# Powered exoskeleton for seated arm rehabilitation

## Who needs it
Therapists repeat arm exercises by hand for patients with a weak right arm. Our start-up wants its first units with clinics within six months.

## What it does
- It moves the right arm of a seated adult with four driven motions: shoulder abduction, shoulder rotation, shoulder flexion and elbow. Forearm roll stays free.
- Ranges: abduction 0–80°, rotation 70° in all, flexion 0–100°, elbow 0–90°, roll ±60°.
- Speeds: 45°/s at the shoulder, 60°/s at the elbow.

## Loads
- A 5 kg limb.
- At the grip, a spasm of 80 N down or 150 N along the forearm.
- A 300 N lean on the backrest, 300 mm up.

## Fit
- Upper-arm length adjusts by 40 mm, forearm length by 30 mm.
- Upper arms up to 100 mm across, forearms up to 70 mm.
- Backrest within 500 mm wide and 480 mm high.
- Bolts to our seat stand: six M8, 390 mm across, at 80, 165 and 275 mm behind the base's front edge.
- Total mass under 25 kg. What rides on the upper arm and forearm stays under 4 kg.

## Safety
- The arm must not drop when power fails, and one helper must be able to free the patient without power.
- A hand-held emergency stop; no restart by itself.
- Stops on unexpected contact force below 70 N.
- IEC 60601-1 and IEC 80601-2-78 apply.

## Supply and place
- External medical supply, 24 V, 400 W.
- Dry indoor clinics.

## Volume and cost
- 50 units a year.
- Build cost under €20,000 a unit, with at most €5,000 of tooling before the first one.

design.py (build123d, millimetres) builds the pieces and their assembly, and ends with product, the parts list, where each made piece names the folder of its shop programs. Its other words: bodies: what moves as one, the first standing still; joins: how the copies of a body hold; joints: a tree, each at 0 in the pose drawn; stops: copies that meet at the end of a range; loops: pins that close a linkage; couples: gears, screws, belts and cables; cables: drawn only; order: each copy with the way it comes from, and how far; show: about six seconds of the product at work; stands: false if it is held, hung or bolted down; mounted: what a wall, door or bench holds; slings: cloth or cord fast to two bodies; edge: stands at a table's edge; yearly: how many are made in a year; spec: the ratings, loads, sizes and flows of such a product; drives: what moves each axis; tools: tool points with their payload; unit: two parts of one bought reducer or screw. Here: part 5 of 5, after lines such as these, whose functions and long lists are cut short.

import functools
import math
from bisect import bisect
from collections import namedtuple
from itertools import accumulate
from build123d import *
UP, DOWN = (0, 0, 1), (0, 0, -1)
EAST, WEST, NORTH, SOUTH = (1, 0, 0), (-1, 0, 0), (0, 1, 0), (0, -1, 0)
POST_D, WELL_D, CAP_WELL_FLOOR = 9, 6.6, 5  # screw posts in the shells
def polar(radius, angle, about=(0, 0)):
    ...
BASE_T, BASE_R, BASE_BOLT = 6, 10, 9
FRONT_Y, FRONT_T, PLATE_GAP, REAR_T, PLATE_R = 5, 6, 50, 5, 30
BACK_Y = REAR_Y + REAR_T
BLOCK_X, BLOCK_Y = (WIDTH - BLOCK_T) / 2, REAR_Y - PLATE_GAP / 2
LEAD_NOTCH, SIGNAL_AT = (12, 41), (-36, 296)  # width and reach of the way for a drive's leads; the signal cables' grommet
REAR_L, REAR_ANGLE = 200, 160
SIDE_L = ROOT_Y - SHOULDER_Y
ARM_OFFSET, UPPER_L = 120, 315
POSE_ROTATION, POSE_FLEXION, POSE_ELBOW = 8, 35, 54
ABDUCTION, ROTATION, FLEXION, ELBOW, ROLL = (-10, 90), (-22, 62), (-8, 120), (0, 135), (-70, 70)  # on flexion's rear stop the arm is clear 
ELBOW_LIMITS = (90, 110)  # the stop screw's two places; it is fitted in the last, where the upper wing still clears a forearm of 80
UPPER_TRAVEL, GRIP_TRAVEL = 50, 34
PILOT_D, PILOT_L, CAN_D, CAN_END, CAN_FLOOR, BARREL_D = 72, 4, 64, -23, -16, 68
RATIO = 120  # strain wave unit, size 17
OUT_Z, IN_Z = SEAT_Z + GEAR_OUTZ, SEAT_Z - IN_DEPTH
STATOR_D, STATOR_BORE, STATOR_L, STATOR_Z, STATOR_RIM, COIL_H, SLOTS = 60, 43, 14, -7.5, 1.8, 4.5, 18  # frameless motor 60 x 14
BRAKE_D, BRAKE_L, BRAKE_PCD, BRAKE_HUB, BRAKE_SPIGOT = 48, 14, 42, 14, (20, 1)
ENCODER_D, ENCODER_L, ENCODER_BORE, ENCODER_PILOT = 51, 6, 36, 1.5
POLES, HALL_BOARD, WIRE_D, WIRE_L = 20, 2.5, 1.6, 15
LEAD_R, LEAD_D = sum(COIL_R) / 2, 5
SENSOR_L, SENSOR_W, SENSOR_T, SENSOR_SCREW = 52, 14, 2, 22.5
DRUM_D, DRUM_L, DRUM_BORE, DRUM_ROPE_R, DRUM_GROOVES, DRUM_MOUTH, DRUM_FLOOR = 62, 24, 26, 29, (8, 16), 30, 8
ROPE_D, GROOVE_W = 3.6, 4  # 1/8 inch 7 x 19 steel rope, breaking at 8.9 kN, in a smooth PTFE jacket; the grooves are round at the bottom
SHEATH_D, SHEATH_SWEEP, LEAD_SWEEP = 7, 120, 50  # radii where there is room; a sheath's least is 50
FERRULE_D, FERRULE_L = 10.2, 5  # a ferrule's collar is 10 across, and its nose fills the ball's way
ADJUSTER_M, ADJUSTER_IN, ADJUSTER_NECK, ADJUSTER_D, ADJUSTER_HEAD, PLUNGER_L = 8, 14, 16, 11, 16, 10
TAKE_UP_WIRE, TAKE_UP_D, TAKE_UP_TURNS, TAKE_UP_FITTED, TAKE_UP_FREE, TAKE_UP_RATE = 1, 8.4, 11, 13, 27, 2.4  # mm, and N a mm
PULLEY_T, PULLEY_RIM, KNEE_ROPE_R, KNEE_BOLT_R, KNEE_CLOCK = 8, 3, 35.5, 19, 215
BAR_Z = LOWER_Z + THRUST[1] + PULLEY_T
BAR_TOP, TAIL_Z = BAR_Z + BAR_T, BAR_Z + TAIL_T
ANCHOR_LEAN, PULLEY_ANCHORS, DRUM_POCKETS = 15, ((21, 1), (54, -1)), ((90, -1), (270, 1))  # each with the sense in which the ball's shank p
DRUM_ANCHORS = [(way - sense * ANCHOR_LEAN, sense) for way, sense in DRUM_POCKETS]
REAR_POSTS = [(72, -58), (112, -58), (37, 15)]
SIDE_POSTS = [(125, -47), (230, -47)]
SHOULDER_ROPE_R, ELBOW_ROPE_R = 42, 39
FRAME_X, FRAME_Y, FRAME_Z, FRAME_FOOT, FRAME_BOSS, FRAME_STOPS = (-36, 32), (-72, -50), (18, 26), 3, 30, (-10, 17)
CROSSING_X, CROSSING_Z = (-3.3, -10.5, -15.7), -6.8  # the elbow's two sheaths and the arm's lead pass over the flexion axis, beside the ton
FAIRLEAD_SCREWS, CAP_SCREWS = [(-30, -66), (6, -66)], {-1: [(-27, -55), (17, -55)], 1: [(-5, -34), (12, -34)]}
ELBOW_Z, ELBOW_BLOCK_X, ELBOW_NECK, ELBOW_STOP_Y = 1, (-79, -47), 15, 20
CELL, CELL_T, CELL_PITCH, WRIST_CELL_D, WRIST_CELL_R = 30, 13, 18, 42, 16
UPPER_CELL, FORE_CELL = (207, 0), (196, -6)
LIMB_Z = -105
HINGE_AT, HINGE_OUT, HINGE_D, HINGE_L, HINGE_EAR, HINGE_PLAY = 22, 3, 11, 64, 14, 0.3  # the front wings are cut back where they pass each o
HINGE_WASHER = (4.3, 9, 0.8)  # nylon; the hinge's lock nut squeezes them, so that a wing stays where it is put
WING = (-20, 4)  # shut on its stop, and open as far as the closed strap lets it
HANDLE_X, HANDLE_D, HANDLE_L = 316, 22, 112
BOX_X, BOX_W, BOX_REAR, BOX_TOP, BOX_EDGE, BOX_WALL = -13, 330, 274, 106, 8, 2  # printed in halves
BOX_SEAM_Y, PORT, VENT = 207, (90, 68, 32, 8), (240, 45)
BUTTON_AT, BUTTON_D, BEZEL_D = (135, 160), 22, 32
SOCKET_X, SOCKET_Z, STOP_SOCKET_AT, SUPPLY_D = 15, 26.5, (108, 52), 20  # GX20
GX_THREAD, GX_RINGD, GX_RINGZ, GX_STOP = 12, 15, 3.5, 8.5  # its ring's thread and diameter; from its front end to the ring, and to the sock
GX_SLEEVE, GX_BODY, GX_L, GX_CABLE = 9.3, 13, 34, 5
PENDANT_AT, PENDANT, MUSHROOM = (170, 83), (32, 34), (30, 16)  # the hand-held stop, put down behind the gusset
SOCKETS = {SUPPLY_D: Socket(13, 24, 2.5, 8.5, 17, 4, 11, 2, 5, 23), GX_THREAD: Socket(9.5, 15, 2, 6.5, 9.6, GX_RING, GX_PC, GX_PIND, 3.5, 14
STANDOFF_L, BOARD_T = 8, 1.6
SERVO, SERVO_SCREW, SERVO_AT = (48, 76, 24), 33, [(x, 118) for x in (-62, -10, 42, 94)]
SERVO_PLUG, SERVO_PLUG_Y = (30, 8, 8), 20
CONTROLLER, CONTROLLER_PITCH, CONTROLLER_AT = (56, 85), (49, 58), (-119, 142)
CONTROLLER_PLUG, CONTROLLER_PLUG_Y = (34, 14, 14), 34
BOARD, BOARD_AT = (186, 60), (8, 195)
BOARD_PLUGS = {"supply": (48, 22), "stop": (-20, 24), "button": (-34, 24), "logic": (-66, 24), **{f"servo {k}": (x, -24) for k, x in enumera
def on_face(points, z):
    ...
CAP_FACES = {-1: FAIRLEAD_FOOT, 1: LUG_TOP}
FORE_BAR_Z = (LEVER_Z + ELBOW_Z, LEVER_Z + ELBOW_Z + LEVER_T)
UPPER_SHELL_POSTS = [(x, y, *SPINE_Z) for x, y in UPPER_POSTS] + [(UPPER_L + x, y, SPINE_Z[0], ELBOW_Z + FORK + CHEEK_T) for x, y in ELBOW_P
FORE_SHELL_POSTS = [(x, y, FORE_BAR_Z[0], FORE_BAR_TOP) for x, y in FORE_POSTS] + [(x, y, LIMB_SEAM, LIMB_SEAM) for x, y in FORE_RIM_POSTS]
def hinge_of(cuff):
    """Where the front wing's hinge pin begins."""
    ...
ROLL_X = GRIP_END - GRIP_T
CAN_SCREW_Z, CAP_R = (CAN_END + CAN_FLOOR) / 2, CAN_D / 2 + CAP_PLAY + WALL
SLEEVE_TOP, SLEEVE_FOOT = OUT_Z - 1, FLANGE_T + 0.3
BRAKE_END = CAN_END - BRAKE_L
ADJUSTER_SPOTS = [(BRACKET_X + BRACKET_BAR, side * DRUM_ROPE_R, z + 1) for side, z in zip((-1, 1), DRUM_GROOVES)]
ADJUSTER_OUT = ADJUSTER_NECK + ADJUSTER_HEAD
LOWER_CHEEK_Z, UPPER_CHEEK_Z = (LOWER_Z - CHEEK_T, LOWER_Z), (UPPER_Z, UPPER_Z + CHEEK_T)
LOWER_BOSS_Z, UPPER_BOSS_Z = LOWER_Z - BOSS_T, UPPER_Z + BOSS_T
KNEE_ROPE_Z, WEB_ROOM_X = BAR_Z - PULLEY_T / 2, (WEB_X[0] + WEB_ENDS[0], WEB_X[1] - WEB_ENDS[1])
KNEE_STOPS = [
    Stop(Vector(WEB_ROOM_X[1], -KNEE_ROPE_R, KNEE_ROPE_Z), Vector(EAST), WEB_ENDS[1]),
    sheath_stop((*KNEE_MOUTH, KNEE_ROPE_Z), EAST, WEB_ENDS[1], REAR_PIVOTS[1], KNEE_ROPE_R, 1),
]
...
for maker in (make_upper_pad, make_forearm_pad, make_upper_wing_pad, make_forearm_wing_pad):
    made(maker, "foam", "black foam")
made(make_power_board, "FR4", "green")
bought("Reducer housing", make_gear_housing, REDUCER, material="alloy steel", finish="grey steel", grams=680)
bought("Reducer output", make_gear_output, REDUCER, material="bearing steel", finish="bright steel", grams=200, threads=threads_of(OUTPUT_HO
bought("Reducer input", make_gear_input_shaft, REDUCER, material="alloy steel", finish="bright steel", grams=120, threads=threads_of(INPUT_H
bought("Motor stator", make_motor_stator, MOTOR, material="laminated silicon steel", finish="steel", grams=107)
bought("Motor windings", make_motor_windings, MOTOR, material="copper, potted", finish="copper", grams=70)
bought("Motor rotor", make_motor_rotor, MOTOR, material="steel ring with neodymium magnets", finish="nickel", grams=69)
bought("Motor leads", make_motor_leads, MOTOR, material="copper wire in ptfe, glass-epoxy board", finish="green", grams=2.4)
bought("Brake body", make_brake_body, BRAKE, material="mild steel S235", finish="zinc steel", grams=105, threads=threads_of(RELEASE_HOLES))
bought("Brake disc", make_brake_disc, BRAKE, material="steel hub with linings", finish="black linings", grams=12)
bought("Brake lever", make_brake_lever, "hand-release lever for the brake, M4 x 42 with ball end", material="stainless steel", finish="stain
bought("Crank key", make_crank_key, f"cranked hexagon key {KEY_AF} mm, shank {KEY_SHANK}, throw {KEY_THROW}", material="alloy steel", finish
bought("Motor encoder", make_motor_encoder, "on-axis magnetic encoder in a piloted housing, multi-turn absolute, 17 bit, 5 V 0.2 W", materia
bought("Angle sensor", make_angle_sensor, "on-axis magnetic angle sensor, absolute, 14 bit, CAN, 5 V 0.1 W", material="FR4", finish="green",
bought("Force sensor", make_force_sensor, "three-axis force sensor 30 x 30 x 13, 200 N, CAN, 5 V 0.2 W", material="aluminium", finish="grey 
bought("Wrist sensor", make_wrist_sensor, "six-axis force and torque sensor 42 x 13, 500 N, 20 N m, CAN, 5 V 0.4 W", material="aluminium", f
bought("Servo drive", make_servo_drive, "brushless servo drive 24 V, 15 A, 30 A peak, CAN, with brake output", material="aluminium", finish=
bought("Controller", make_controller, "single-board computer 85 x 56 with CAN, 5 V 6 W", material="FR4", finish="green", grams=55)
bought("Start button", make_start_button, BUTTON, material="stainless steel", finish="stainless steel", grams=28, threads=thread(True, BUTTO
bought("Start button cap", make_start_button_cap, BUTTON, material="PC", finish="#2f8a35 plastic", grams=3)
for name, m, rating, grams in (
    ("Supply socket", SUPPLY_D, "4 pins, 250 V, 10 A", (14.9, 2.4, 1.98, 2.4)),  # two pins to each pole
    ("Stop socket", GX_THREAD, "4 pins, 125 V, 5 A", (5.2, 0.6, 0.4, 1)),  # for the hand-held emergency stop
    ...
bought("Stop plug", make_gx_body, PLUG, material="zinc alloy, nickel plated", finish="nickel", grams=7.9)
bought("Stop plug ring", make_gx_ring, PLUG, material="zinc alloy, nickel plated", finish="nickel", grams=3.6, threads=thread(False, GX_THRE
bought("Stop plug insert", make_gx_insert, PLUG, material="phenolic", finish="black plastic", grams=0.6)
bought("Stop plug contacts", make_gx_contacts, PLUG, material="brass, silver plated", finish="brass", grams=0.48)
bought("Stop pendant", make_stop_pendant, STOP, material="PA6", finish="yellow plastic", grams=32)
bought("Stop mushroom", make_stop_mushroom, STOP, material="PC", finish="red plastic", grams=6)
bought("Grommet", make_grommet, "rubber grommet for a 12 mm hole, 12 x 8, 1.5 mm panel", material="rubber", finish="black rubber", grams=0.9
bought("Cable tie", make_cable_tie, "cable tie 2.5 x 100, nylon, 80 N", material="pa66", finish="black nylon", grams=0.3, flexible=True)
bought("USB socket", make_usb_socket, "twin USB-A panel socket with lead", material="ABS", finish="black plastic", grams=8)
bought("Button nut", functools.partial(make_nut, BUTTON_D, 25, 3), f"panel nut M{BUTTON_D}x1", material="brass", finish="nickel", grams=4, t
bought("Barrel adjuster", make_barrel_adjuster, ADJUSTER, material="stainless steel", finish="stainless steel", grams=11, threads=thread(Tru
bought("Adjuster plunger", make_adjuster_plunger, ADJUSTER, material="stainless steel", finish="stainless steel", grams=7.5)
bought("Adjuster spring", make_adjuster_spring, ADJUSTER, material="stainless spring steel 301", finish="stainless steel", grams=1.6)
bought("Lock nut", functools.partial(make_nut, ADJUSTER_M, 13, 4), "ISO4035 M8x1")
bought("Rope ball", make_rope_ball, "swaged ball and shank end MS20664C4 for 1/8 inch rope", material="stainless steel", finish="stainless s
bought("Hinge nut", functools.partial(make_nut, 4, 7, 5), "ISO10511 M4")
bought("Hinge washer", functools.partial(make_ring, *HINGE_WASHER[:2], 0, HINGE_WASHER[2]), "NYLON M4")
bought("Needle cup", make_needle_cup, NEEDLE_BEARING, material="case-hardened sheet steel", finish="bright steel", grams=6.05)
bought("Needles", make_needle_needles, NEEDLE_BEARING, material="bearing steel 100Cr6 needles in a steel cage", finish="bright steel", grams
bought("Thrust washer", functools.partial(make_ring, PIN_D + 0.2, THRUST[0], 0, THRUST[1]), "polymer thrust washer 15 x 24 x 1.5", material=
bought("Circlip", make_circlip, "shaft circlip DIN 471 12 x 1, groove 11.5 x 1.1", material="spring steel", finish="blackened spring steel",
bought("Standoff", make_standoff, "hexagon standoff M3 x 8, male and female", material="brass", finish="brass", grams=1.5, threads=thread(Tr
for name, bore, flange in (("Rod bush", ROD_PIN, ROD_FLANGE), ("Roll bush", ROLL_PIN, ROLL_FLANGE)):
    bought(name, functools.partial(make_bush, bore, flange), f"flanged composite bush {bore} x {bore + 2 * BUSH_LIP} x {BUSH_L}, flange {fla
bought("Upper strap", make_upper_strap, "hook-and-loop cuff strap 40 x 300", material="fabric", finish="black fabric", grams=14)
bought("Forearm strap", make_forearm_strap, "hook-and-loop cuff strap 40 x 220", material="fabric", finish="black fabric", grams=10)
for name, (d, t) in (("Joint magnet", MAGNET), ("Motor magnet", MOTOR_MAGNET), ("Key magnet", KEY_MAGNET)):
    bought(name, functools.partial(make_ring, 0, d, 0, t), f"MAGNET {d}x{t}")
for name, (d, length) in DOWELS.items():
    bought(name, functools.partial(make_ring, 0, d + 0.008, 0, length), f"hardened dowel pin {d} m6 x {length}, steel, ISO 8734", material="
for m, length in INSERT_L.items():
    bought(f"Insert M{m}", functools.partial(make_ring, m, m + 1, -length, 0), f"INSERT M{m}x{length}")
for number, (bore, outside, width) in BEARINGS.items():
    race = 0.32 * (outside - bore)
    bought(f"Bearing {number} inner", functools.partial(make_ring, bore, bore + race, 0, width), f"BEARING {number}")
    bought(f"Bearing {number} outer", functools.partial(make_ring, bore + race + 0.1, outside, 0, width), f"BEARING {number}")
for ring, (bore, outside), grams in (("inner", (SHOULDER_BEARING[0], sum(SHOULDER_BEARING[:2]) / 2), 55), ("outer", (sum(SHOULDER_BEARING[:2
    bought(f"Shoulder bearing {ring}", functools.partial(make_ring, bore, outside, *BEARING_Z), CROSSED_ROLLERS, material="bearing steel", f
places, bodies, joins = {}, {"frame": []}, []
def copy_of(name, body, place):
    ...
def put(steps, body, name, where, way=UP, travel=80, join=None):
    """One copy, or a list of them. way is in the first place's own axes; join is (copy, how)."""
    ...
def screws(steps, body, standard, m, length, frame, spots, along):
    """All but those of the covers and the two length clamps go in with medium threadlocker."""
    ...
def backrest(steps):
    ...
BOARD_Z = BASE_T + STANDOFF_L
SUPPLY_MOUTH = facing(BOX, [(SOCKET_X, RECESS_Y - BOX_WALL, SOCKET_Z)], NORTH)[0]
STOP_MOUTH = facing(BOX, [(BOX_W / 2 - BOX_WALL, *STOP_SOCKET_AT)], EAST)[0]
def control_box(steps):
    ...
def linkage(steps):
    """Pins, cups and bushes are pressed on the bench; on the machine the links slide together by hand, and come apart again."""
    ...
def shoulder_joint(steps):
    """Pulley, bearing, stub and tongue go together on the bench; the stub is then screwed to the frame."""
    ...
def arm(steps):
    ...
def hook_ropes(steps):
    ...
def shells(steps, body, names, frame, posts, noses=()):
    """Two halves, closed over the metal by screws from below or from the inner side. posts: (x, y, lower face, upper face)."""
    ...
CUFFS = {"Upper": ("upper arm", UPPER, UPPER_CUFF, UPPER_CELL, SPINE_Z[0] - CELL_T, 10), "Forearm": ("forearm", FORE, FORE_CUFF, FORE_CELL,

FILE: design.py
def covers(steps):
    for side, name in ((1, "Shoulder cap outer"), (-1, "Shoulder cap inner")):
        put(steps, "shoulder", name, SHOULDER, (0, 0, side), 60)
        screws(steps, "shoulder", "ISO4762", 3, 10, SHOULDER, on_face(CAP_SCREWS[side], CAP_FACES[side] + side * CAP_WELL_FLOOR), (0, 0, side))
    shells(steps, "rear link", ("Rear shell top", "Rear shell bottom"), REAR, [(*at, *LOWER_CHEEK_Z) for at in REAR_POSTS])
    shells(steps, "side link", ("Side shell top", "Side shell bottom"), SIDE, [(*at, BAR_Z, TAIL_Z) for at in SIDE_POSTS], ("Side nose top", "Side nose bottom"))
    shells(steps, "upper arm", ("Upper shell outer", "Upper shell inner", "Elbow cover"), UPPER, UPPER_SHELL_POSTS)
    shells(steps, "forearm", ("Forearm shell outer", "Forearm shell inner"), FORE, FORE_SHELL_POSTS)
    for name, (body, frame, sizes, cell, face, length) in CUFFS.items():
        wing, (x, y, z) = f"{name.lower()} wing", hinge_of(sizes)
        cuff = put(steps, body, f"{name} cuff", frame, DOWN, 40)
        screws(steps, body, "ISO7380", 4, length, frame, on_face(cell_screws(cell), face - 5), DOWN)
        put(steps, body, f"{name} pad", frame, WEST if name == "Upper" else EAST, 100, (cuff, "glue"))  # on hook-and-loop tape, so that it peels off the screws
        for along, out in ((HINGE_EAR + HINGE_WASHER[2], WEST), (HINGE_L - HINGE_EAR - HINGE_WASHER[2], EAST)):
            put(steps, body, "Hinge washer", facing(frame, [(x + along, y, z)], out), travel=40)
        flap = put(steps, wing, f"{name} wing", frame, (0, 1, -0.4), 30)
        screws(steps, wing, "ISO4762", 4, HINGE_L + 6, frame, [(x, y, z)], WEST)
        put(steps, wing, "Hinge nut", facing(frame, [(x + HINGE_L, y, z)], EAST), travel=12)
        put(steps, wing, f"{name} wing pad", frame, WEST, 80, (flap, "glue"))
        steps.append({"put": [strap := copy_of(f"{name} strap", body, frame)], "in_place": "threaded"})
        joins.append([strap, cuff, "tie"])  # looped round the wings' last bars and closed by hook and loop


order = []
units = backrest(order)
control_box(order)
linkage(order)
shoulder_joint(order)
guide_pins, elbow_stop, grip_screws, roll_stop = arm(order)
hook_ropes(order)  # the leads are laid and the ropes tensioned before the covers go on
covers(order)


@functools.cache
def shape_of(name):
    return makers[name]()


def copies(name):
    return [place * shape_of(name) for place in places[name]]


if __name__ == "__main__":
    assembly = Compound(children=[
        *copies("Base plate"),  # Base plate
        *copies("Corner block"),  # Corner block
        *copies("Countersunk screw M5x16"),  # Countersunk screw M5x16
        *copies("Box cleat"),  # Box cleat
        *copies("Countersunk screw M4x12"),  # Countersunk screw M4x12
        *copies("Rear plate"),  # Rear plate
        *copies("Button screw M4x14"),  # Button screw M4x14
        *copies("Grommet"),  # Grommet
        *copies("Key magnet"),  # Key magnet
        *copies("Drive housing"),  # Drive housing
        *copies("Motor stator"),  # Motor stator
        *copies("Motor windings"),  # Motor windings
        *copies("Motor leads"),  # Motor leads
        *copies("Rotor shaft"),  # Rotor shaft
        *copies("Motor rotor"),  # Motor rotor
        *copies("Bearing 688 outer"),  # Bearing 688 outer
        *copies("Bearing 688 inner"),  # Bearing 688 inner
        *copies("Motor magnet"),  # Motor magnet
        *copies("Reducer housing"),  # Reducer housing
        *copies("Reducer output"),  # Reducer output
        *copies("Reducer input"),  # Reducer input
        *copies("Cap screw M3x20"),  # Cap screw M3x20
        *copies("Drive sleeve"),  # Drive sleeve
        *copies("Brake body"),  # Brake body
        *copies("Brake disc"),  # Brake disc
        *copies("Motor encoder"),  # Motor encoder
        *copies("Button screw M3x25"),  # Button screw M3x25
        *copies("Drive cap"),  # Drive cap
        *copies("Button screw M3x6"),  # Button screw M3x6
        *copies("Stop ring"),  # Stop ring
        *copies("Cap screw M4x10"),  # Cap screw M4x10
        *copies("Brake lever"),  # Brake lever
        *copies("Drum"),  # Drum
        *copies("Cap screw M3x12"),  # Cap screw M3x12
        *copies("Rope ball"),  # Rope ball
        *copies("Sheath bracket"),  # Sheath bracket
        *copies("Button screw M4x10"),  # Button screw M4x10
        *copies("Barrel adjuster"),  # Barrel adjuster
        *copies("Adjuster spring"),  # Adjuster spring
        *copies("Adjuster plunger"),  # Adjuster plunger
        *copies("Lock nut"),  # Lock nut
        *copies("Plate spacer"),  # Plate spacer
        *copies("Countersunk screw M6x20"),  # Countersunk screw M6x20
        *copies("Root cover"),  # Root cover
        *copies("Button screw M3x8"),  # Button screw M3x8
        *copies("Cable tie"),  # Cable tie
        *copies("Front plate"),  # Front plate
        *copies("Gusset"),  # Gusset
        *copies("Button screw M5x16"),  # Button screw M5x16
        *copies("Button screw M3x12"),  # Button screw M3x12
        *copies("Crank key"),  # Crank key
        *copies("Servo drive"),  # Servo drive
        *copies("Standoff"),  # Standoff
        *copies("Controller"),  # Controller
        *copies("Power board"),  # Power board
        *copies("Box left"),  # Box left
        *copies("Box right"),  # Box right
        *copies("Supply socket shell"),  # Supply socket shell
        *copies("Supply socket insert"),  # Supply socket insert
        *copies("Supply socket pins"),  # Supply socket pins
        *copies("Supply socket nut"),  # Supply socket nut
        *copies("Stop socket shell"),  # Stop socket shell
        *copies("Stop socket insert"),  # Stop socket insert
        *copies("Stop socket pins"),  # Stop socket pins
        *copies("Stop socket nut"),  # Stop socket nut
        *copies("Start button"),  # Start button
        *copies("Start button cap"),  # Start button cap
        *copies("Button nut"),  # Button nut
        *copies("USB socket"),  # USB socket
        *copies("Box fin"),  # Box fin
        *copies("Stop plug"),  # Stop plug
        *copies("Stop plug ring"),  # Stop plug ring
        *copies("Stop plug insert"),  # Stop plug insert
        *copies("Stop plug contacts"),  # Stop plug contacts
        *copies("Stop pendant"),  # Stop pendant
        *copies("Stop mushroom"),  # Stop mushroom
        *copies("Yoke"),  # Yoke
        *copies("Link pin"),  # Link pin
        *copies("Magnet plug"),  # Magnet plug
        *copies("Joint magnet"),  # Joint magnet
        *copies("Crank pin"),  # Crank pin
        *copies("Pin spacer"),  # Pin spacer
        *copies("Thrust washer"),  # Thrust washer
        *copies("Rear cheek lower"),  # Rear cheek lower
        *copies("Needle cup"),  # Needle cup
        *copies("Needles"),  # Needles
        *copies("Rear web"),  # Rear web
        *copies("Web dowel"),  # Web dowel
        *copies("Side bar"),  # Side bar
        *copies("Knee pulley"),  # Knee pulley
        *copies("Countersunk screw M4x14"),  # Countersunk screw M4x14
        *copies("Knee stop pin"),  # Knee stop pin
        *copies("Rear rod"),  # Rear rod
        *copies("Rod bush"),  # Rod bush
        *copies("Circlip"),  # Circlip
        *copies("Rear cheek upper"),  # Rear cheek upper
        *copies("Side rod"),  # Side rod
        *copies("Angle sensor"),  # Angle sensor
        *copies("Shoulder frame"),  # Shoulder frame
        *copies("Fork cheek lower"),  # Fork cheek lower
        *copies("Fork cheek upper"),  # Fork cheek upper
        *copies("Shoulder pulley"),  # Shoulder pulley
        *copies("Shoulder bearing outer"),  # Shoulder bearing outer
        *copies("Shoulder bearing inner"),  # Shoulder bearing inner
        *copies("Shoulder stub"),  # Shoulder stub
        *copies("Shoulder stop pin"),  # Shoulder stop pin
        *copies("Tongue"),  # Tongue
        *copies("Magnet stalk"),  # Magnet stalk
        *copies("Countersunk screw M4x16"),  # Countersunk screw M4x16
        *copies("Countersunk screw M4x20"),  # Countersunk screw M4x20
        *copies("Sheath fairlead"),  # Sheath fairlead
        *copies("Insert M3"),  # Insert M3
        *copies("Cap screw M3x25"),  # Cap screw M3x25
        *copies("Spine"),  # Spine
        *copies("Bearing 6805 outer"),  # Bearing 6805 outer
        *copies("Bearing 6805 inner"),  # Bearing 6805 inner
        *copies("Guide pin"),  # Guide pin
        *copies("Force sensor"),  # Force sensor
        *copies("Button screw M6x8"),  # Button screw M6x8
        *copies("Elbow block"),  # Elbow block
        *copies("Elbow dowel"),  # Elbow dowel
        *copies("Forearm bar"),  # Forearm bar
        *copies("Elbow pulley"),  # Elbow pulley
        *copies("Arm shaft"),  # Arm shaft
        *copies("Stop pin"),  # Stop pin
        *copies("Wrist sensor"),  # Wrist sensor
        *copies("Hand rail"),  # Hand rail
        *copies("Elbow cheek"),  # Elbow cheek
        *copies("Countersunk screw M5x35"),  # Countersunk screw M5x35
        *copies("Clamp nut"),  # Clamp nut
        *copies("Button screw M6x35"),  # Button screw M6x35
        *copies("Grip frame"),  # Grip frame
        *copies("Roll bush"),  # Roll bush
        *copies("Stirrup"),  # Stirrup
        *copies("Handle"),  # Handle
        *copies("Roll pin"),  # Roll pin
        *copies("Grip nut"),  # Grip nut
        *copies("Countersunk screw M4x30"),  # Countersunk screw M4x30
        *copies("Shoulder cap outer"),  # Shoulder cap outer
        *copies("Cap screw M3x10"),  # Cap screw M3x10
        *copies("Shoulder cap inner"),  # Shoulder cap inner
        *copies("Rear shell top"),  # Rear shell top
        *copies("Rear shell bottom"),  # Rear shell bottom
        *copies("Cap screw M3x16"),  # Cap screw M3x16
        *copies("Side shell top"),  # Side shell top
        *copies("Side nose top"),  # Side nose top
        *copies("Side shell bottom"),  # Side shell bottom
        *copies("Side nose bottom"),  # Side nose bottom
        *copies("Upper shell outer"),  # Upper shell outer
        *copies("Upper shell inner"),  # Upper shell inner
        *copies("Elbow cover"),  # Elbow cover
        *copies("Cap screw M3x45"),  # Cap screw M3x45
        *copies("Forearm shell outer"),  # Forearm shell outer
        *copies("Forearm shell inner"),  # Forearm shell inner
        *copies("Cap screw M3x30"),  # Cap screw M3x30
        *copies("Upper cuff"),  # Upper cuff
        *copies("Upper pad"),  # Upper pad
        *copies("Hinge washer"),  # Hinge washer
        *copies("Upper wing"),  # Upper wing
        *copies("Cap screw M4x70"),  # Cap screw M4x70
        *copies("Hinge nut"),  # Hinge nut
        *copies("Upper wing pad"),  # Upper wing pad
        *copies("Upper strap"),  # Upper strap
        *copies("Forearm cuff"),  # Forearm cuff
        *copies("Button screw M4x12"),  # Button screw M4x12
        *copies("Forearm pad"),  # Forearm pad
        *copies("Forearm wing"),  # Forearm wing
        *copies("Forearm wing pad"),  # Forearm wing pad
        *copies("Forearm strap"),  # Forearm strap
    ])


# Ropes and leads
def way(body, frame, *points):
    """Points of a cable on one body: (x, y, z), or (x, y, z, direction) where the direction is given."""
    return [(body, Vector(spot(frame, p[:3])), Vector(heading(frame, p[3])).normalized() if len(p) > 3 else None) for p in points]


def bent(*ways, radius=LEAD_SWEEP):
    """Straight from corner to corner, and round each corner on this radius, or on what a short leg leaves of it."""
    line = [p for part in ways for p in part]
    line = [line[0], *(b for a, b, c in zip(line, line[1:], line[2:]) if (b[1] - a[1]).get_angle(c[1] - b[1]) > 0.1), line[-1]]
    legs = [b[1] - a[1] for a, b in zip(line, line[1:])]
    reach = [0, *[radius * math.tan(math.radians(a.get_angle(b)) / 2) for a, b in zip(legs, legs[1:])], 0]
    room = [min(1, leg.length / (a + b)) for leg, a, b in zip(legs, reach, reach[1:])]
    points = [(*line[0][:2], legs[0].normalized())]
    for k in range(1, len(legs)):
        come, go, share = legs[k - 1].normalized(), legs[k].normalized(), min(room[k - 1 : k + 1])
        turn, inward, start = come.get_angle(go), (go - come * come.dot(go)).normalized(), line[k][1] - come * reach[k] * share
        count = math.ceil(turn / 45)
        for n in range(count + 1):
            cos, sin = polar(1, turn * n / count)
            at = start + (come * sin + inward * (1 - cos)) * radius * share
            if min((at - other).length for other in (points[-1][1], line[-1][1])) > 1:
                points.append((line[k + (n == count)][0], at, come * cos + inward * sin))
    return points + [(*line[-1][:2], legs[-1].normalized())]


def bend_of(points):
    return sum(a[2].get_angle(b[2]) for a, b in zip(points, points[1:]))


def cable(d, finish, *ways):
    return {"d": d, "finish": finish, "through": [[body, [round(v, 2) for v in at], [round(v, 3) for v in along]] for part in ways for body, at, along in part]}


def lead(d, *ways):
    return cable(d, "black rubber", bent(*ways))


def course(angle):
    return (*polar(1, angle), 0)


def wrap(body, frame, radius, z, start, end):
    """Round a drum or a pulley, from one angle to the other."""
    count, turn = math.ceil(abs(end - start) / 40), math.copysign(90, end - start)
    return way(body, frame, *[(*polar(radius, t := start + (end - start) * k / count), z, course(t + turn)) for k in range(count + 1)])


def onto_pulley(fixed, frame, stop, turning, wheel, rope_r, anchor, sense):
    """From a sheath stop along the tangent, and round the pulley to the anchor. sense: 1 anticlockwise as the pulley is drawn, -1 clockwise."""
    mouth = stop.mouth + stop.along * stop.length
    x, y, z = (wheel.inverse() * frame * Pos(mouth)).position
    touch = math.degrees(math.atan2(y, x) + sense * math.acos(rope_r / math.hypot(x, y)))
    arc = wrap(turning, wheel, rope_r, z, touch, touch + sense * (sense * (anchor - touch) % 360))
    return way(fixed, frame, (*mouth, stop.along)) + [(fixed, *arc[0][1:])] + arc[1:]


def side_run(lane, leave, *loop):
    """Corners of a loop that hangs behind the backrest and rises into the side link, and of the way under its bar to the long window. Nothing clamps it, so it slides as the joints turn."""
    return way("frame", WORLD, *loop) + way("side link", SIDE, *[(x, lane - RIBBON_Y, z) for x, z in (*RIBBON_RISE, (leave, RIBBON_RISE[-1][1]))])


def crossing(k, turn, *after):
    """Through the fairlead, over the flexion axis and into the upper arm."""
    return way("shoulder", SHOULDER, (CROSSING_X[k], FRAME_Y[0] - 22, CROSSING_Z), (CROSSING_X[k], turn, CROSSING_Z)) + way("upper arm", UPPER, *after)


LEAD, SIGNAL, POWER = 2.5, 3, 5
RIBBON_Y, RIBBON_RISE = 24, ((-90, -78), (84, -21))
LANES = {"arm sensors": 15.7, "elbow": (3.55, 10.65), "flexion": (-10.65, -3.55), "shoulder sensor": -15.7}
SHEATH_RUNS = {  # straight out of the adjuster, the corners, and straight into the stop; the loops are long enough for every pose and for the upper arm let out
    "flexion": [
        (60, side_run(LANES["flexion"][0], 247, (-300, 430, 222)) + way("side link", SIDE, (303, 21, -13)), 22),
        (60, side_run(LANES["flexion"][1], 229, (-296, 421, 230)), 21),
    ],
    "elbow": [
        (86, side_run(LANES["elbow"][0], 233, (-368, 388, 94)) + way("side link", SIDE, (303, 30, -4)) + crossing(0, -19, (58, -17.5, -6.6)), 26),
        (51, side_run(LANES["elbow"][1], 223, (-358, 371, 41)) + crossing(1, 0, (58, 17.5, -6.6)), 26),
    ],
    "rotation": [
        (57, way("frame", WORLD, (-33, 97, 226), (-40, 127, 318)) + way("rear link", REAR, *on_face([(2, -20), (WEB_ROOM_X[0], -24.2)], KNEE_ROPE_Z)), 22),
        (48, way("frame", WORLD, (-22, 90, 248), (-37, 128, 338)) + way("rear link", REAR, *on_face([(-3, -27.2), (WEB_ROOM_X[0], -31.4)], KNEE_ROPE_Z)), 30),
    ],
}

ROPE_ENDS = {  # the body and frame of the stops, and the stops; the pulley's body, frame and radius
    "flexion": ("shoulder", SHOULDER, SHOULDER_STOPS[::-1], "tongue", SHOULDER_PULLEY, SHOULDER_ROPE_R),
    "elbow": ("upper arm", ELBOW_FORK, ELBOW_STOPS, "forearm", ELBOW_PULLEY, ELBOW_ROPE_R),
    "rotation": ("rear link", REAR, KNEE_STOPS[::-1], "side link", KNEE_PULLEY, KNEE_ROPE_R),
}


def sheath(joint, k):
    fixed, frame, stops, *_ = ROPE_ENDS[joint]
    (mouth, along, _), (off, run, last) = stops[k], SHEATH_RUNS[joint][k]
    (x, y, z), seat = ADJUSTER_SPOTS[k], 0 if joint == "rotation" else FERRULE_L
    start = way("frame", DRIVES[joint] * Pos(x + ADJUSTER_OUT, y, SLEEVE_TOP + z), (2, 0, 0), (PLUNGER_L + off, 0, 0))
    return bent(start, run, way(fixed, frame, tuple(mouth - along * last), tuple(mouth + along * seat)), radius=SHEATH_SWEEP)


def bowden(joint, k):
    """One of a joint's two opposed ropes, from ball to ball, and its sheath: a steel coil with a greased liner of filled PTFE."""
    fixed, frame, stops, turning, wheel, rope_r = ROPE_ENDS[joint]
    face, (anchor, sense), z = DRIVES[joint] * Pos(0, 0, OUT_Z), DRUM_ANCHORS[k], DRUM_GROOVES[k]
    drum = wrap(f"{joint} drum", face, DRUM_ROPE_R, z, anchor, anchor - sense * (180 - ANCHOR_LEAN))
    end = onto_pulley(fixed, frame, stops[k], turning, wheel, rope_r, *PULLEY_ANCHORS[k])
    return [cable(ROPE_D, "steel", drum[:-1], [("frame", *drum[-1][1:])], sheath(joint, k), end), cable(SHEATH_D, "black rubber", sheath(joint, k))]


PLUG_Z = BASE_T + SERVO[2] + SERVO_PLUG[2]
CONTROLLER_Z = BOARD_Z + CONTROLLER_PLUG[2]
LOOM_DROPS = {"elbow": [(-110, 112), (-62, 100)], "abduction": [(-160, 262), (-50, 225), (-10, 120)], "flexion": [(160, 262), (94, 225), (42, 120)], "rotation": [(160, 112), (94, 100)]}


def drive_leads(joint, servo):
    """Phases, brake and encoder: out of the cap, down between the plates and through the rear plate to the servo drive."""
    frame, (x, y) = DRIVES[joint], SERVO_AT[servo]
    starts = (
        (4, 0, [(0, -LEAD_R - 1.6, STATOR_Z - COIL_H - WIRE_L), (0, -CAP_R - 6, CAN_END - 11)]),
        (LEAD, 3.5, [(3.5, -BRAKE_D / 2 + 0.3, CAN_END - 4), (3.5, -CAP_R - 9, CAN_END - 4)]),
        (LEAD, -3.5, [(-3.5, -ENCODER_D / 2 + 0.3, BRAKE_END - 3), (-3.5, -CAP_R - 9, BRAKE_END - 3)]),
    )
    return [
        lead(d, way("frame", frame, *points), way("frame", WORLD, *[(a - side, BLOCK_Y + 1.3 * side, b) for a, b in LOOM_DROPS[joint]], (x - 1.5 * side, BLOCK_Y, 66), (x - 2 * side, y - SERVO_PLUG_Y, 66), (x - 2 * side, y - SERVO_PLUG_Y, PLUG_Z)))
        for d, side, points in starts
    ]


def board_plug(name):
    x, y = BOARD_PLUGS[name]
    return BOARD_AT[0] + x, BOARD_AT[1] + y, BOARD_Z + BOARD_T


def controller_plug(x, side):
    return CONTROLLER_AT[0] + x, CONTROLLER_AT[1] + side * CONTROLLER_PLUG_Y, CONTROLLER_Z


def servo_plug(k, x):
    return SERVO_AT[k][0] + x, SERVO_AT[k][1] + SERVO_PLUG_Y, PLUG_Z


def down_to(plug, top):
    return way("frame", WORLD, (*plug[:2], top), plug)


def jumper(d, a, b, top):
    """A hoop from one upright plug to another."""
    return lead(d, down_to(a, top)[::-1], down_to(b, top))


def from_controller(k):
    """Through the rear plate's window, up between the plates and out through the grommet."""
    x, up = polar(1.8, 90 + 120 * k, SIGNAL_AT)
    inside = way("frame", WORLD, (-84 + 4 * k, 84, 58), (-84 + 4 * k, 20, 58), (-40 + 4 * k, 20, 200), (x, 20 + 4 * k, 250), (x, 20 + 4 * k, up), (x, BACK_Y + 40, up))
    return down_to(controller_plug(4 * k + 4, -1), 58)[::-1] + inside


# Rails   24 V 17 A: medical supply outside > supply socket > power board, fuse 15 A
#         24 V drives, 4 x 3.3 A: power board, two relays in series, the second closed after a precharge > one plug for each servo drive (12 A in the phases, 16.5 A peak)
#         5 V 2 A: converter on the power board > controller > CAN cables > sensors
# Motors, brakes (24 V 0.3 A) and motor encoders: the servo drive of that joint, by three leads each
# Without power: the crank key winds each rope drive, and a lever lifts abduction's brake
# Angle sensors at root, shoulder and elbow, the force sensor under the upper cuff, the wrist sensor under forearm cuff and grip: controller, by three CAN cables; it stops the drives at 60 N that it did not expect
# Emergency stop: two contacts, one on each side of the relays' coils; either cuts the drives, and the brakes fall in
# Start button: pulls in the first relay, which holds itself by its own power contact, so nothing restarts when the stop is released or the mains returns
# Controller: switches each of the three relays alone, and reads the voltage behind the first, at the drives and behind the button; a contact that conducts out of turn is welded, and bars the start
# Ropes: the controller counts their travel, and bars a session at half their tested life
cables = [
    *[c for joint in ROPE_ENDS for k in (0, 1) for c in bowden(joint, k)],
    *[c for servo, joint in enumerate(LOOM_DROPS) for c in drive_leads(joint, servo)],
    *[jumper(4, board_plug(f"servo {k}"), servo_plug(k, 0), 62) for k in range(len(SERVO_AT))],
    *[jumper(LEAD, servo_plug(k, 10), servo_plug(k + 1, -10), 52) for k in range(len(SERVO_AT) - 1)],
    jumper(LEAD, controller_plug(10, 1), servo_plug(0, -10), 58),
    jumper(POWER, board_plug("logic"), controller_plug(-8, 1), 66),
    lead(POWER, way("frame", SUPPLY_MOUTH, (0, 0, -SOCKETS[SUPPLY_D].back)), way("frame", WORLD, (BOX_X + SOCKET_X, 219, SOCKET_Z), (BOX_X + SOCKET_X, 219, 86), (20, 140, 86), (64, 140, 86)), down_to(board_plug("supply"), 86)),
    lead(4, way("frame", STOP_MOUTH, (0, 0, -SOCKETS[GX_THREAD].back), (0, 0, -32)), way("frame", WORLD, (112, 180, 76), (20, 180, 76)), down_to(board_plug("stop"), 76)),
    lead(LEAD, way("frame", BOX, (*BUTTON_AT, BOX_TOP - 30), (*BUTTON_AT, 56)), way("frame", WORLD, (122, 236, 56), (30, 236, 70)), down_to(board_plug("button"), 70)),
    lead(4, way("frame", BOX, (17 - BOX_W / 2, *PORT[:2]), (45 - BOX_W / 2, *PORT[:2])), way("frame", WORLD, (-100, 170, 84), (-150, 170, 84)), down_to(controller_plug(-8, -1), 84)),
    lead(4, way("frame", STOP_MOUTH, (0, 0, GX_L - GX_STOP), (0, 0, 52)), way("frame", WORLD, (202, 142, 52), (PENDANT_AT[0], 142, 20), (PENDANT_AT[0], PENDANT_AT[1] + PENDANT[0] / 2, 20))),
    lead(
        SIGNAL,
        from_controller(0),
        side_run(LANES["shoulder sensor"], 238, (-39, 220, 294), (-304, 441, 219)) + way("side link", SIDE, (301, 16, 3)),
        way("shoulder", SHOULDER, (-26, -82, 28.5), (-23, -26, 27.6), (-32, -6, 28), (-SENSOR_L / 2, 0, FRAME_BOSS + 1)),
    ),
    lead(
        SIGNAL,
        from_controller(1),
        side_run(LANES["arm sensors"], 193, (-51, 218, 286), (-286, 435, 243)) + way("side link", SIDE, (221, -3, -12)),
        crossing(2, 0, (56, 24, -6), (96, 39, -6), (160, 39, -6), (185, 30, -21), (UPPER_CELL[0] - 6, CELL / 2, -21)),
    ),
    lead(SIGNAL, from_controller(2), way("frame", WORLD, (-20, 215, 280), (25, 205, 360)), way("rear link", REAR, (-100, -8, -8), (-36, -8, -8), (-38, 0, UPPER_BOSS_Z + 1), (-SENSOR_L / 2, 0, UPPER_BOSS_Z + 1))),
    lead(SIGNAL, way("upper arm", UPPER, (UPPER_CELL[0], CELL / 2, -21), (208, 31, -21), (212, 31, -8), (220, 28, 20), (270, 20, 22), (UPPER_L - 18, SENSOR_W / 2, ELBOW_Z + ELBOW_CHEEK_Z[1] + SENSOR_T))),
    lead(
        SIGNAL,
        way("upper arm", ELBOW_FORK, (4, SENSOR_W / 2, ELBOW_CHEEK_Z[1] + SENSOR_T)),
        way("forearm", FORE, (18, 2, 24), (29, -9, 21), (35, -12, 12.5), (56, -23, 14), (84, -32, 14), (135, -28, 14), (162, -29, 13), (170, -29, -14), (*polar(WRIST_CELL_D / 2, 210, FORE_CELL), FORE_BAR_Z[0] - 6)),
    ),
]


def hinge(name, on, moves, frame, at=(0, 0, 0), axis=UP, span=None, pose=0, **more):
    return {"name": name, "type": "hinge", "on": on, "moves": moves, "at": spot(frame, at), "axis": heading(frame, axis), **({"range": [t - pose for t in span]} if span else {}), **more}


def slide(name, on, moves, frame, travel, held):
    return {"name": name, "type": "slide", "on": on, "moves": moves, "at": spot(frame), "axis": heading(frame, EAST), "range": [0, travel], "holds_by": held}


MOTOR_TORQUE, GEAR_EFFICIENCY, ROPE_FRICTION = (0.65, 0.89), 0.65, 0.1  # N m at 12 A, and at the 16.5 A that the reducer bears; a jacketed rope in a run-in liner
GEARED = [torque * RATIO * GEAR_EFFICIENCY for torque in MOTOR_TORQUE]
CABLE_DRIVES = {"rotation": (KNEE_ROPE_R, 45), "flexion": (SHOULDER_ROPE_R, 45), "elbow": (ELBOW_ROPE_R, 60)}  # pulley radius, degrees a second
TORQUE_LIMITS = {"rotation": (34, 48), "flexion": (36, 50), "elbow": (24, 34)}  # rated and peak, set in the servo drives; the rest is in hand for a worn liner


def through_ropes(torque, joint):
    """What the more bent of the two sheaths lets through, less the drag of the return rope on its spring."""
    left = math.exp(-ROPE_FRICTION * math.radians(max(bend_of(sheath(joint, k)) for k in (0, 1))))
    spring = TAKE_UP_RATE * (TAKE_UP_FREE - TAKE_UP_FITTED - PLUNGER_L / 2)
    return math.floor(CABLE_DRIVES[joint][0] * (torque / DRUM_ROPE_R * left - spring / 1000 / left))


product = {
    "name": "Upper limb rehabilitation exoskeleton",
    "yearly": 50,
    "pieces": {name: entry for name, entry in pieces.items() if name in places},
    "bodies": bodies,
    "joins": joins,
    "joints": [  # the pivots and the drums have no range of their own: they follow through the loops and the ropes
        hinge("abduction", "frame", "yoke", DRIVES["abduction"], (0, 0, OUT_Z), span=ABDUCTION),  # every driven axis ends on metal; this one checks its turn count on the lower stop before each session
        hinge("root pivot", "yoke", "rear link", ROOT),
        hinge("rotation", "rear link", "side link", KNEE, axis=DOWN, span=ROTATION, pose=POSE_ROTATION),
        hinge("front pivot", "side link", "shoulder", FRONT),
        hinge("rear rod pivot", "yoke", "rear rod", REAR_ROD),
        hinge("side rod pivot", "rear link", "side rod", SIDE_ROD),
        hinge("flexion", "shoulder", "tongue", SHOULDER, span=FLEXION, pose=POSE_FLEXION),
        slide("upper arm length", "tongue", "upper arm", UPPER, UPPER_TRAVEL, ["Clamp nut-1", "Tongue-1"]),
        hinge("elbow", "upper arm", "forearm", ELBOW_FORK, span=(ELBOW[0], ELBOW_LIMITS[-1]), pose=POSE_ELBOW),
        slide("forearm length", "forearm", "grip frame", FORE, GRIP_TRAVEL, ["Grip nut-1", "Hand rail-1"]),
        hinge("roll", "grip frame", "handle", FORE, (ROLL_X, 0, LIMB_Z), EAST, ROLL, holds_by="hand"),
        *[hinge(f"{name.lower()} wing", body, f"{name.lower()} wing", frame, hinge_of(sizes), EAST, WING, holds_by=[f"Hinge washer-{2 * k + 1}", f"{name} wing-1"]) for k, (name, (body, frame, sizes, *_)) in enumerate(CUFFS.items())],
        *[hinge(f"{joint} rotor", "frame", f"{joint} rotor", frame) for joint, frame in DRIVES.items()],
        *[hinge(f"{joint} drum", "frame", f"{joint} drum", DRIVES[joint], (0, 0, OUT_Z)) for joint in CABLE_DRIVES],
    ],
    "loops": [
        {"between": ["rear rod", "side link"], "at": spot(REAR_ROD, (REAR_L, 0, 0)), "axis": list(UP)},
        {"between": ["side rod", "shoulder"], "at": spot(SIDE_ROD, (SIDE_L, 0, 0)), "axis": list(UP)},
    ],
    "couples": [
        *[{"follows": f"{joint} drum", "drive": joint, "ratio": round(radius / DRUM_ROPE_R, 4), "cable": True} for joint, (radius, _) in CABLE_DRIVES.items()],
        *[{"follows": f"{joint} rotor", "drive": f"{joint} drum" if unit["drum"] else joint, "ratio": -RATIO, "between": unit["gear"], "unit": True} for joint, unit in units.items()],
    ],
    "slings": [[f"{name} strap-1", body, f"{name.lower()} wing"] for name, (body, *_) in CUFFS.items()],
    "stops": [
        *[{"joint": "abduction", "at": end, "between": ["Yoke-1", "Stop ring-1"]} for end in ABDUCTION],
        *[{"joint": "rotation", "at": end - POSE_ROTATION, "between": ["Knee stop pin-1", "Rear cheek lower-1"]} for end in ROTATION],
        *[{"joint": f"{name.lower()} wing", "at": WING[0], "between": [f"{name} wing-1", f"{name} cuff-1"]} for name in CUFFS],
        {"joint": "upper arm length", "at": 0, "between": [guide_pins[0], "Tongue-1"]},
        {"joint": "upper arm length", "at": UPPER_TRAVEL, "between": [guide_pins[1], "Tongue-1"]},
        {"joint": "elbow", "at": ELBOW_LIMITS[-1] - POSE_ELBOW, "between": elbow_stop},
        {"joint": "forearm length", "at": 0, "between": [grip_screws[0], "Hand rail-1"]},
        {"joint": "forearm length", "at": GRIP_TRAVEL, "between": [grip_screws[-1], "Hand rail-1"]},
        *[{"joint": "roll", "at": end, "between": [roll_stop, "Stirrup-1"]} for end in ROLL],
    ],
    "drives": [
        {"joint": "abduction", "by": units["abduction"]["by"], "rated": math.floor(GEARED[0]), "peak": math.floor(GEARED[1]), "speed": 45, "brake": True},
        *[
            {"joint": joint, "by": units[joint]["by"], **{word: min(limit, through_ropes(torque, joint)) for word, torque, limit in zip(("rated", "peak"), GEARED, TORQUE_LIMITS[joint])}, "speed": speed, "brake": True}
            for joint, (_, speed) in CABLE_DRIVES.items()
        ],
    ],
    "tools": [  # a 5 kg limb, shared as upper arm, forearm and hand weigh
        {"on": "Upper cuff-1", "at": spot(UPPER, (UPPER_CELL[0], 0, LIMB_Z)), "payload_kg": 2.9},
        {"on": "Forearm cuff-1", "at": spot(FORE, (FORE_CELL[0], 0, LIMB_Z)), "payload_kg": 1.6},
        {"on": "Handle-1", "at": spot(FORE, (HANDLE_X, 0, LIMB_Z)), "payload_kg": 0.5},
    ],
    "cables": cables,
    "order": order,
    "stands": False,
    "mounted": ["Base plate-1"],  # bolted to the seat's stand, which is no part of the product
    "edge": [0, -1, 0],
    "show": [
        {"move": {"flexion": 45, "elbow": -40}, "seconds": 1.4},
        {"move": {"abduction": 60, "flexion": 10, "rotation": -20, "roll": -50}, "seconds": 1.6},
        {"move": {"abduction": 15, "rotation": 35, "elbow": 55, "roll": 50}, "seconds": 1.8},
        {"move": {"abduction": 0, "rotation": 0, "flexion": 0, "elbow": 0, "roll": 0}, "seconds": 1.4},
    ],
    "spec": {
        "grams": 21000,
        "volts": 24,
        "watts": 400,
        "loads": [  # a spasm or a pull at the grip, and the wearer leaning back
            {"on": "Handle-1", "newtons": 80, "way": list(DOWN), "at": spot(FORE, (HANDLE_X, 0, LIMB_Z))},
            {"on": "Handle-1", "newtons": 150, "way": heading(FORE, WEST), "at": spot(FORE, (HANDLE_X, 0, LIMB_Z))},
            {"on": "Front plate-1", "newtons": 300, "way": list(NORTH), "at": [0, FRONT_Y, 300]},
        ],
    },
}
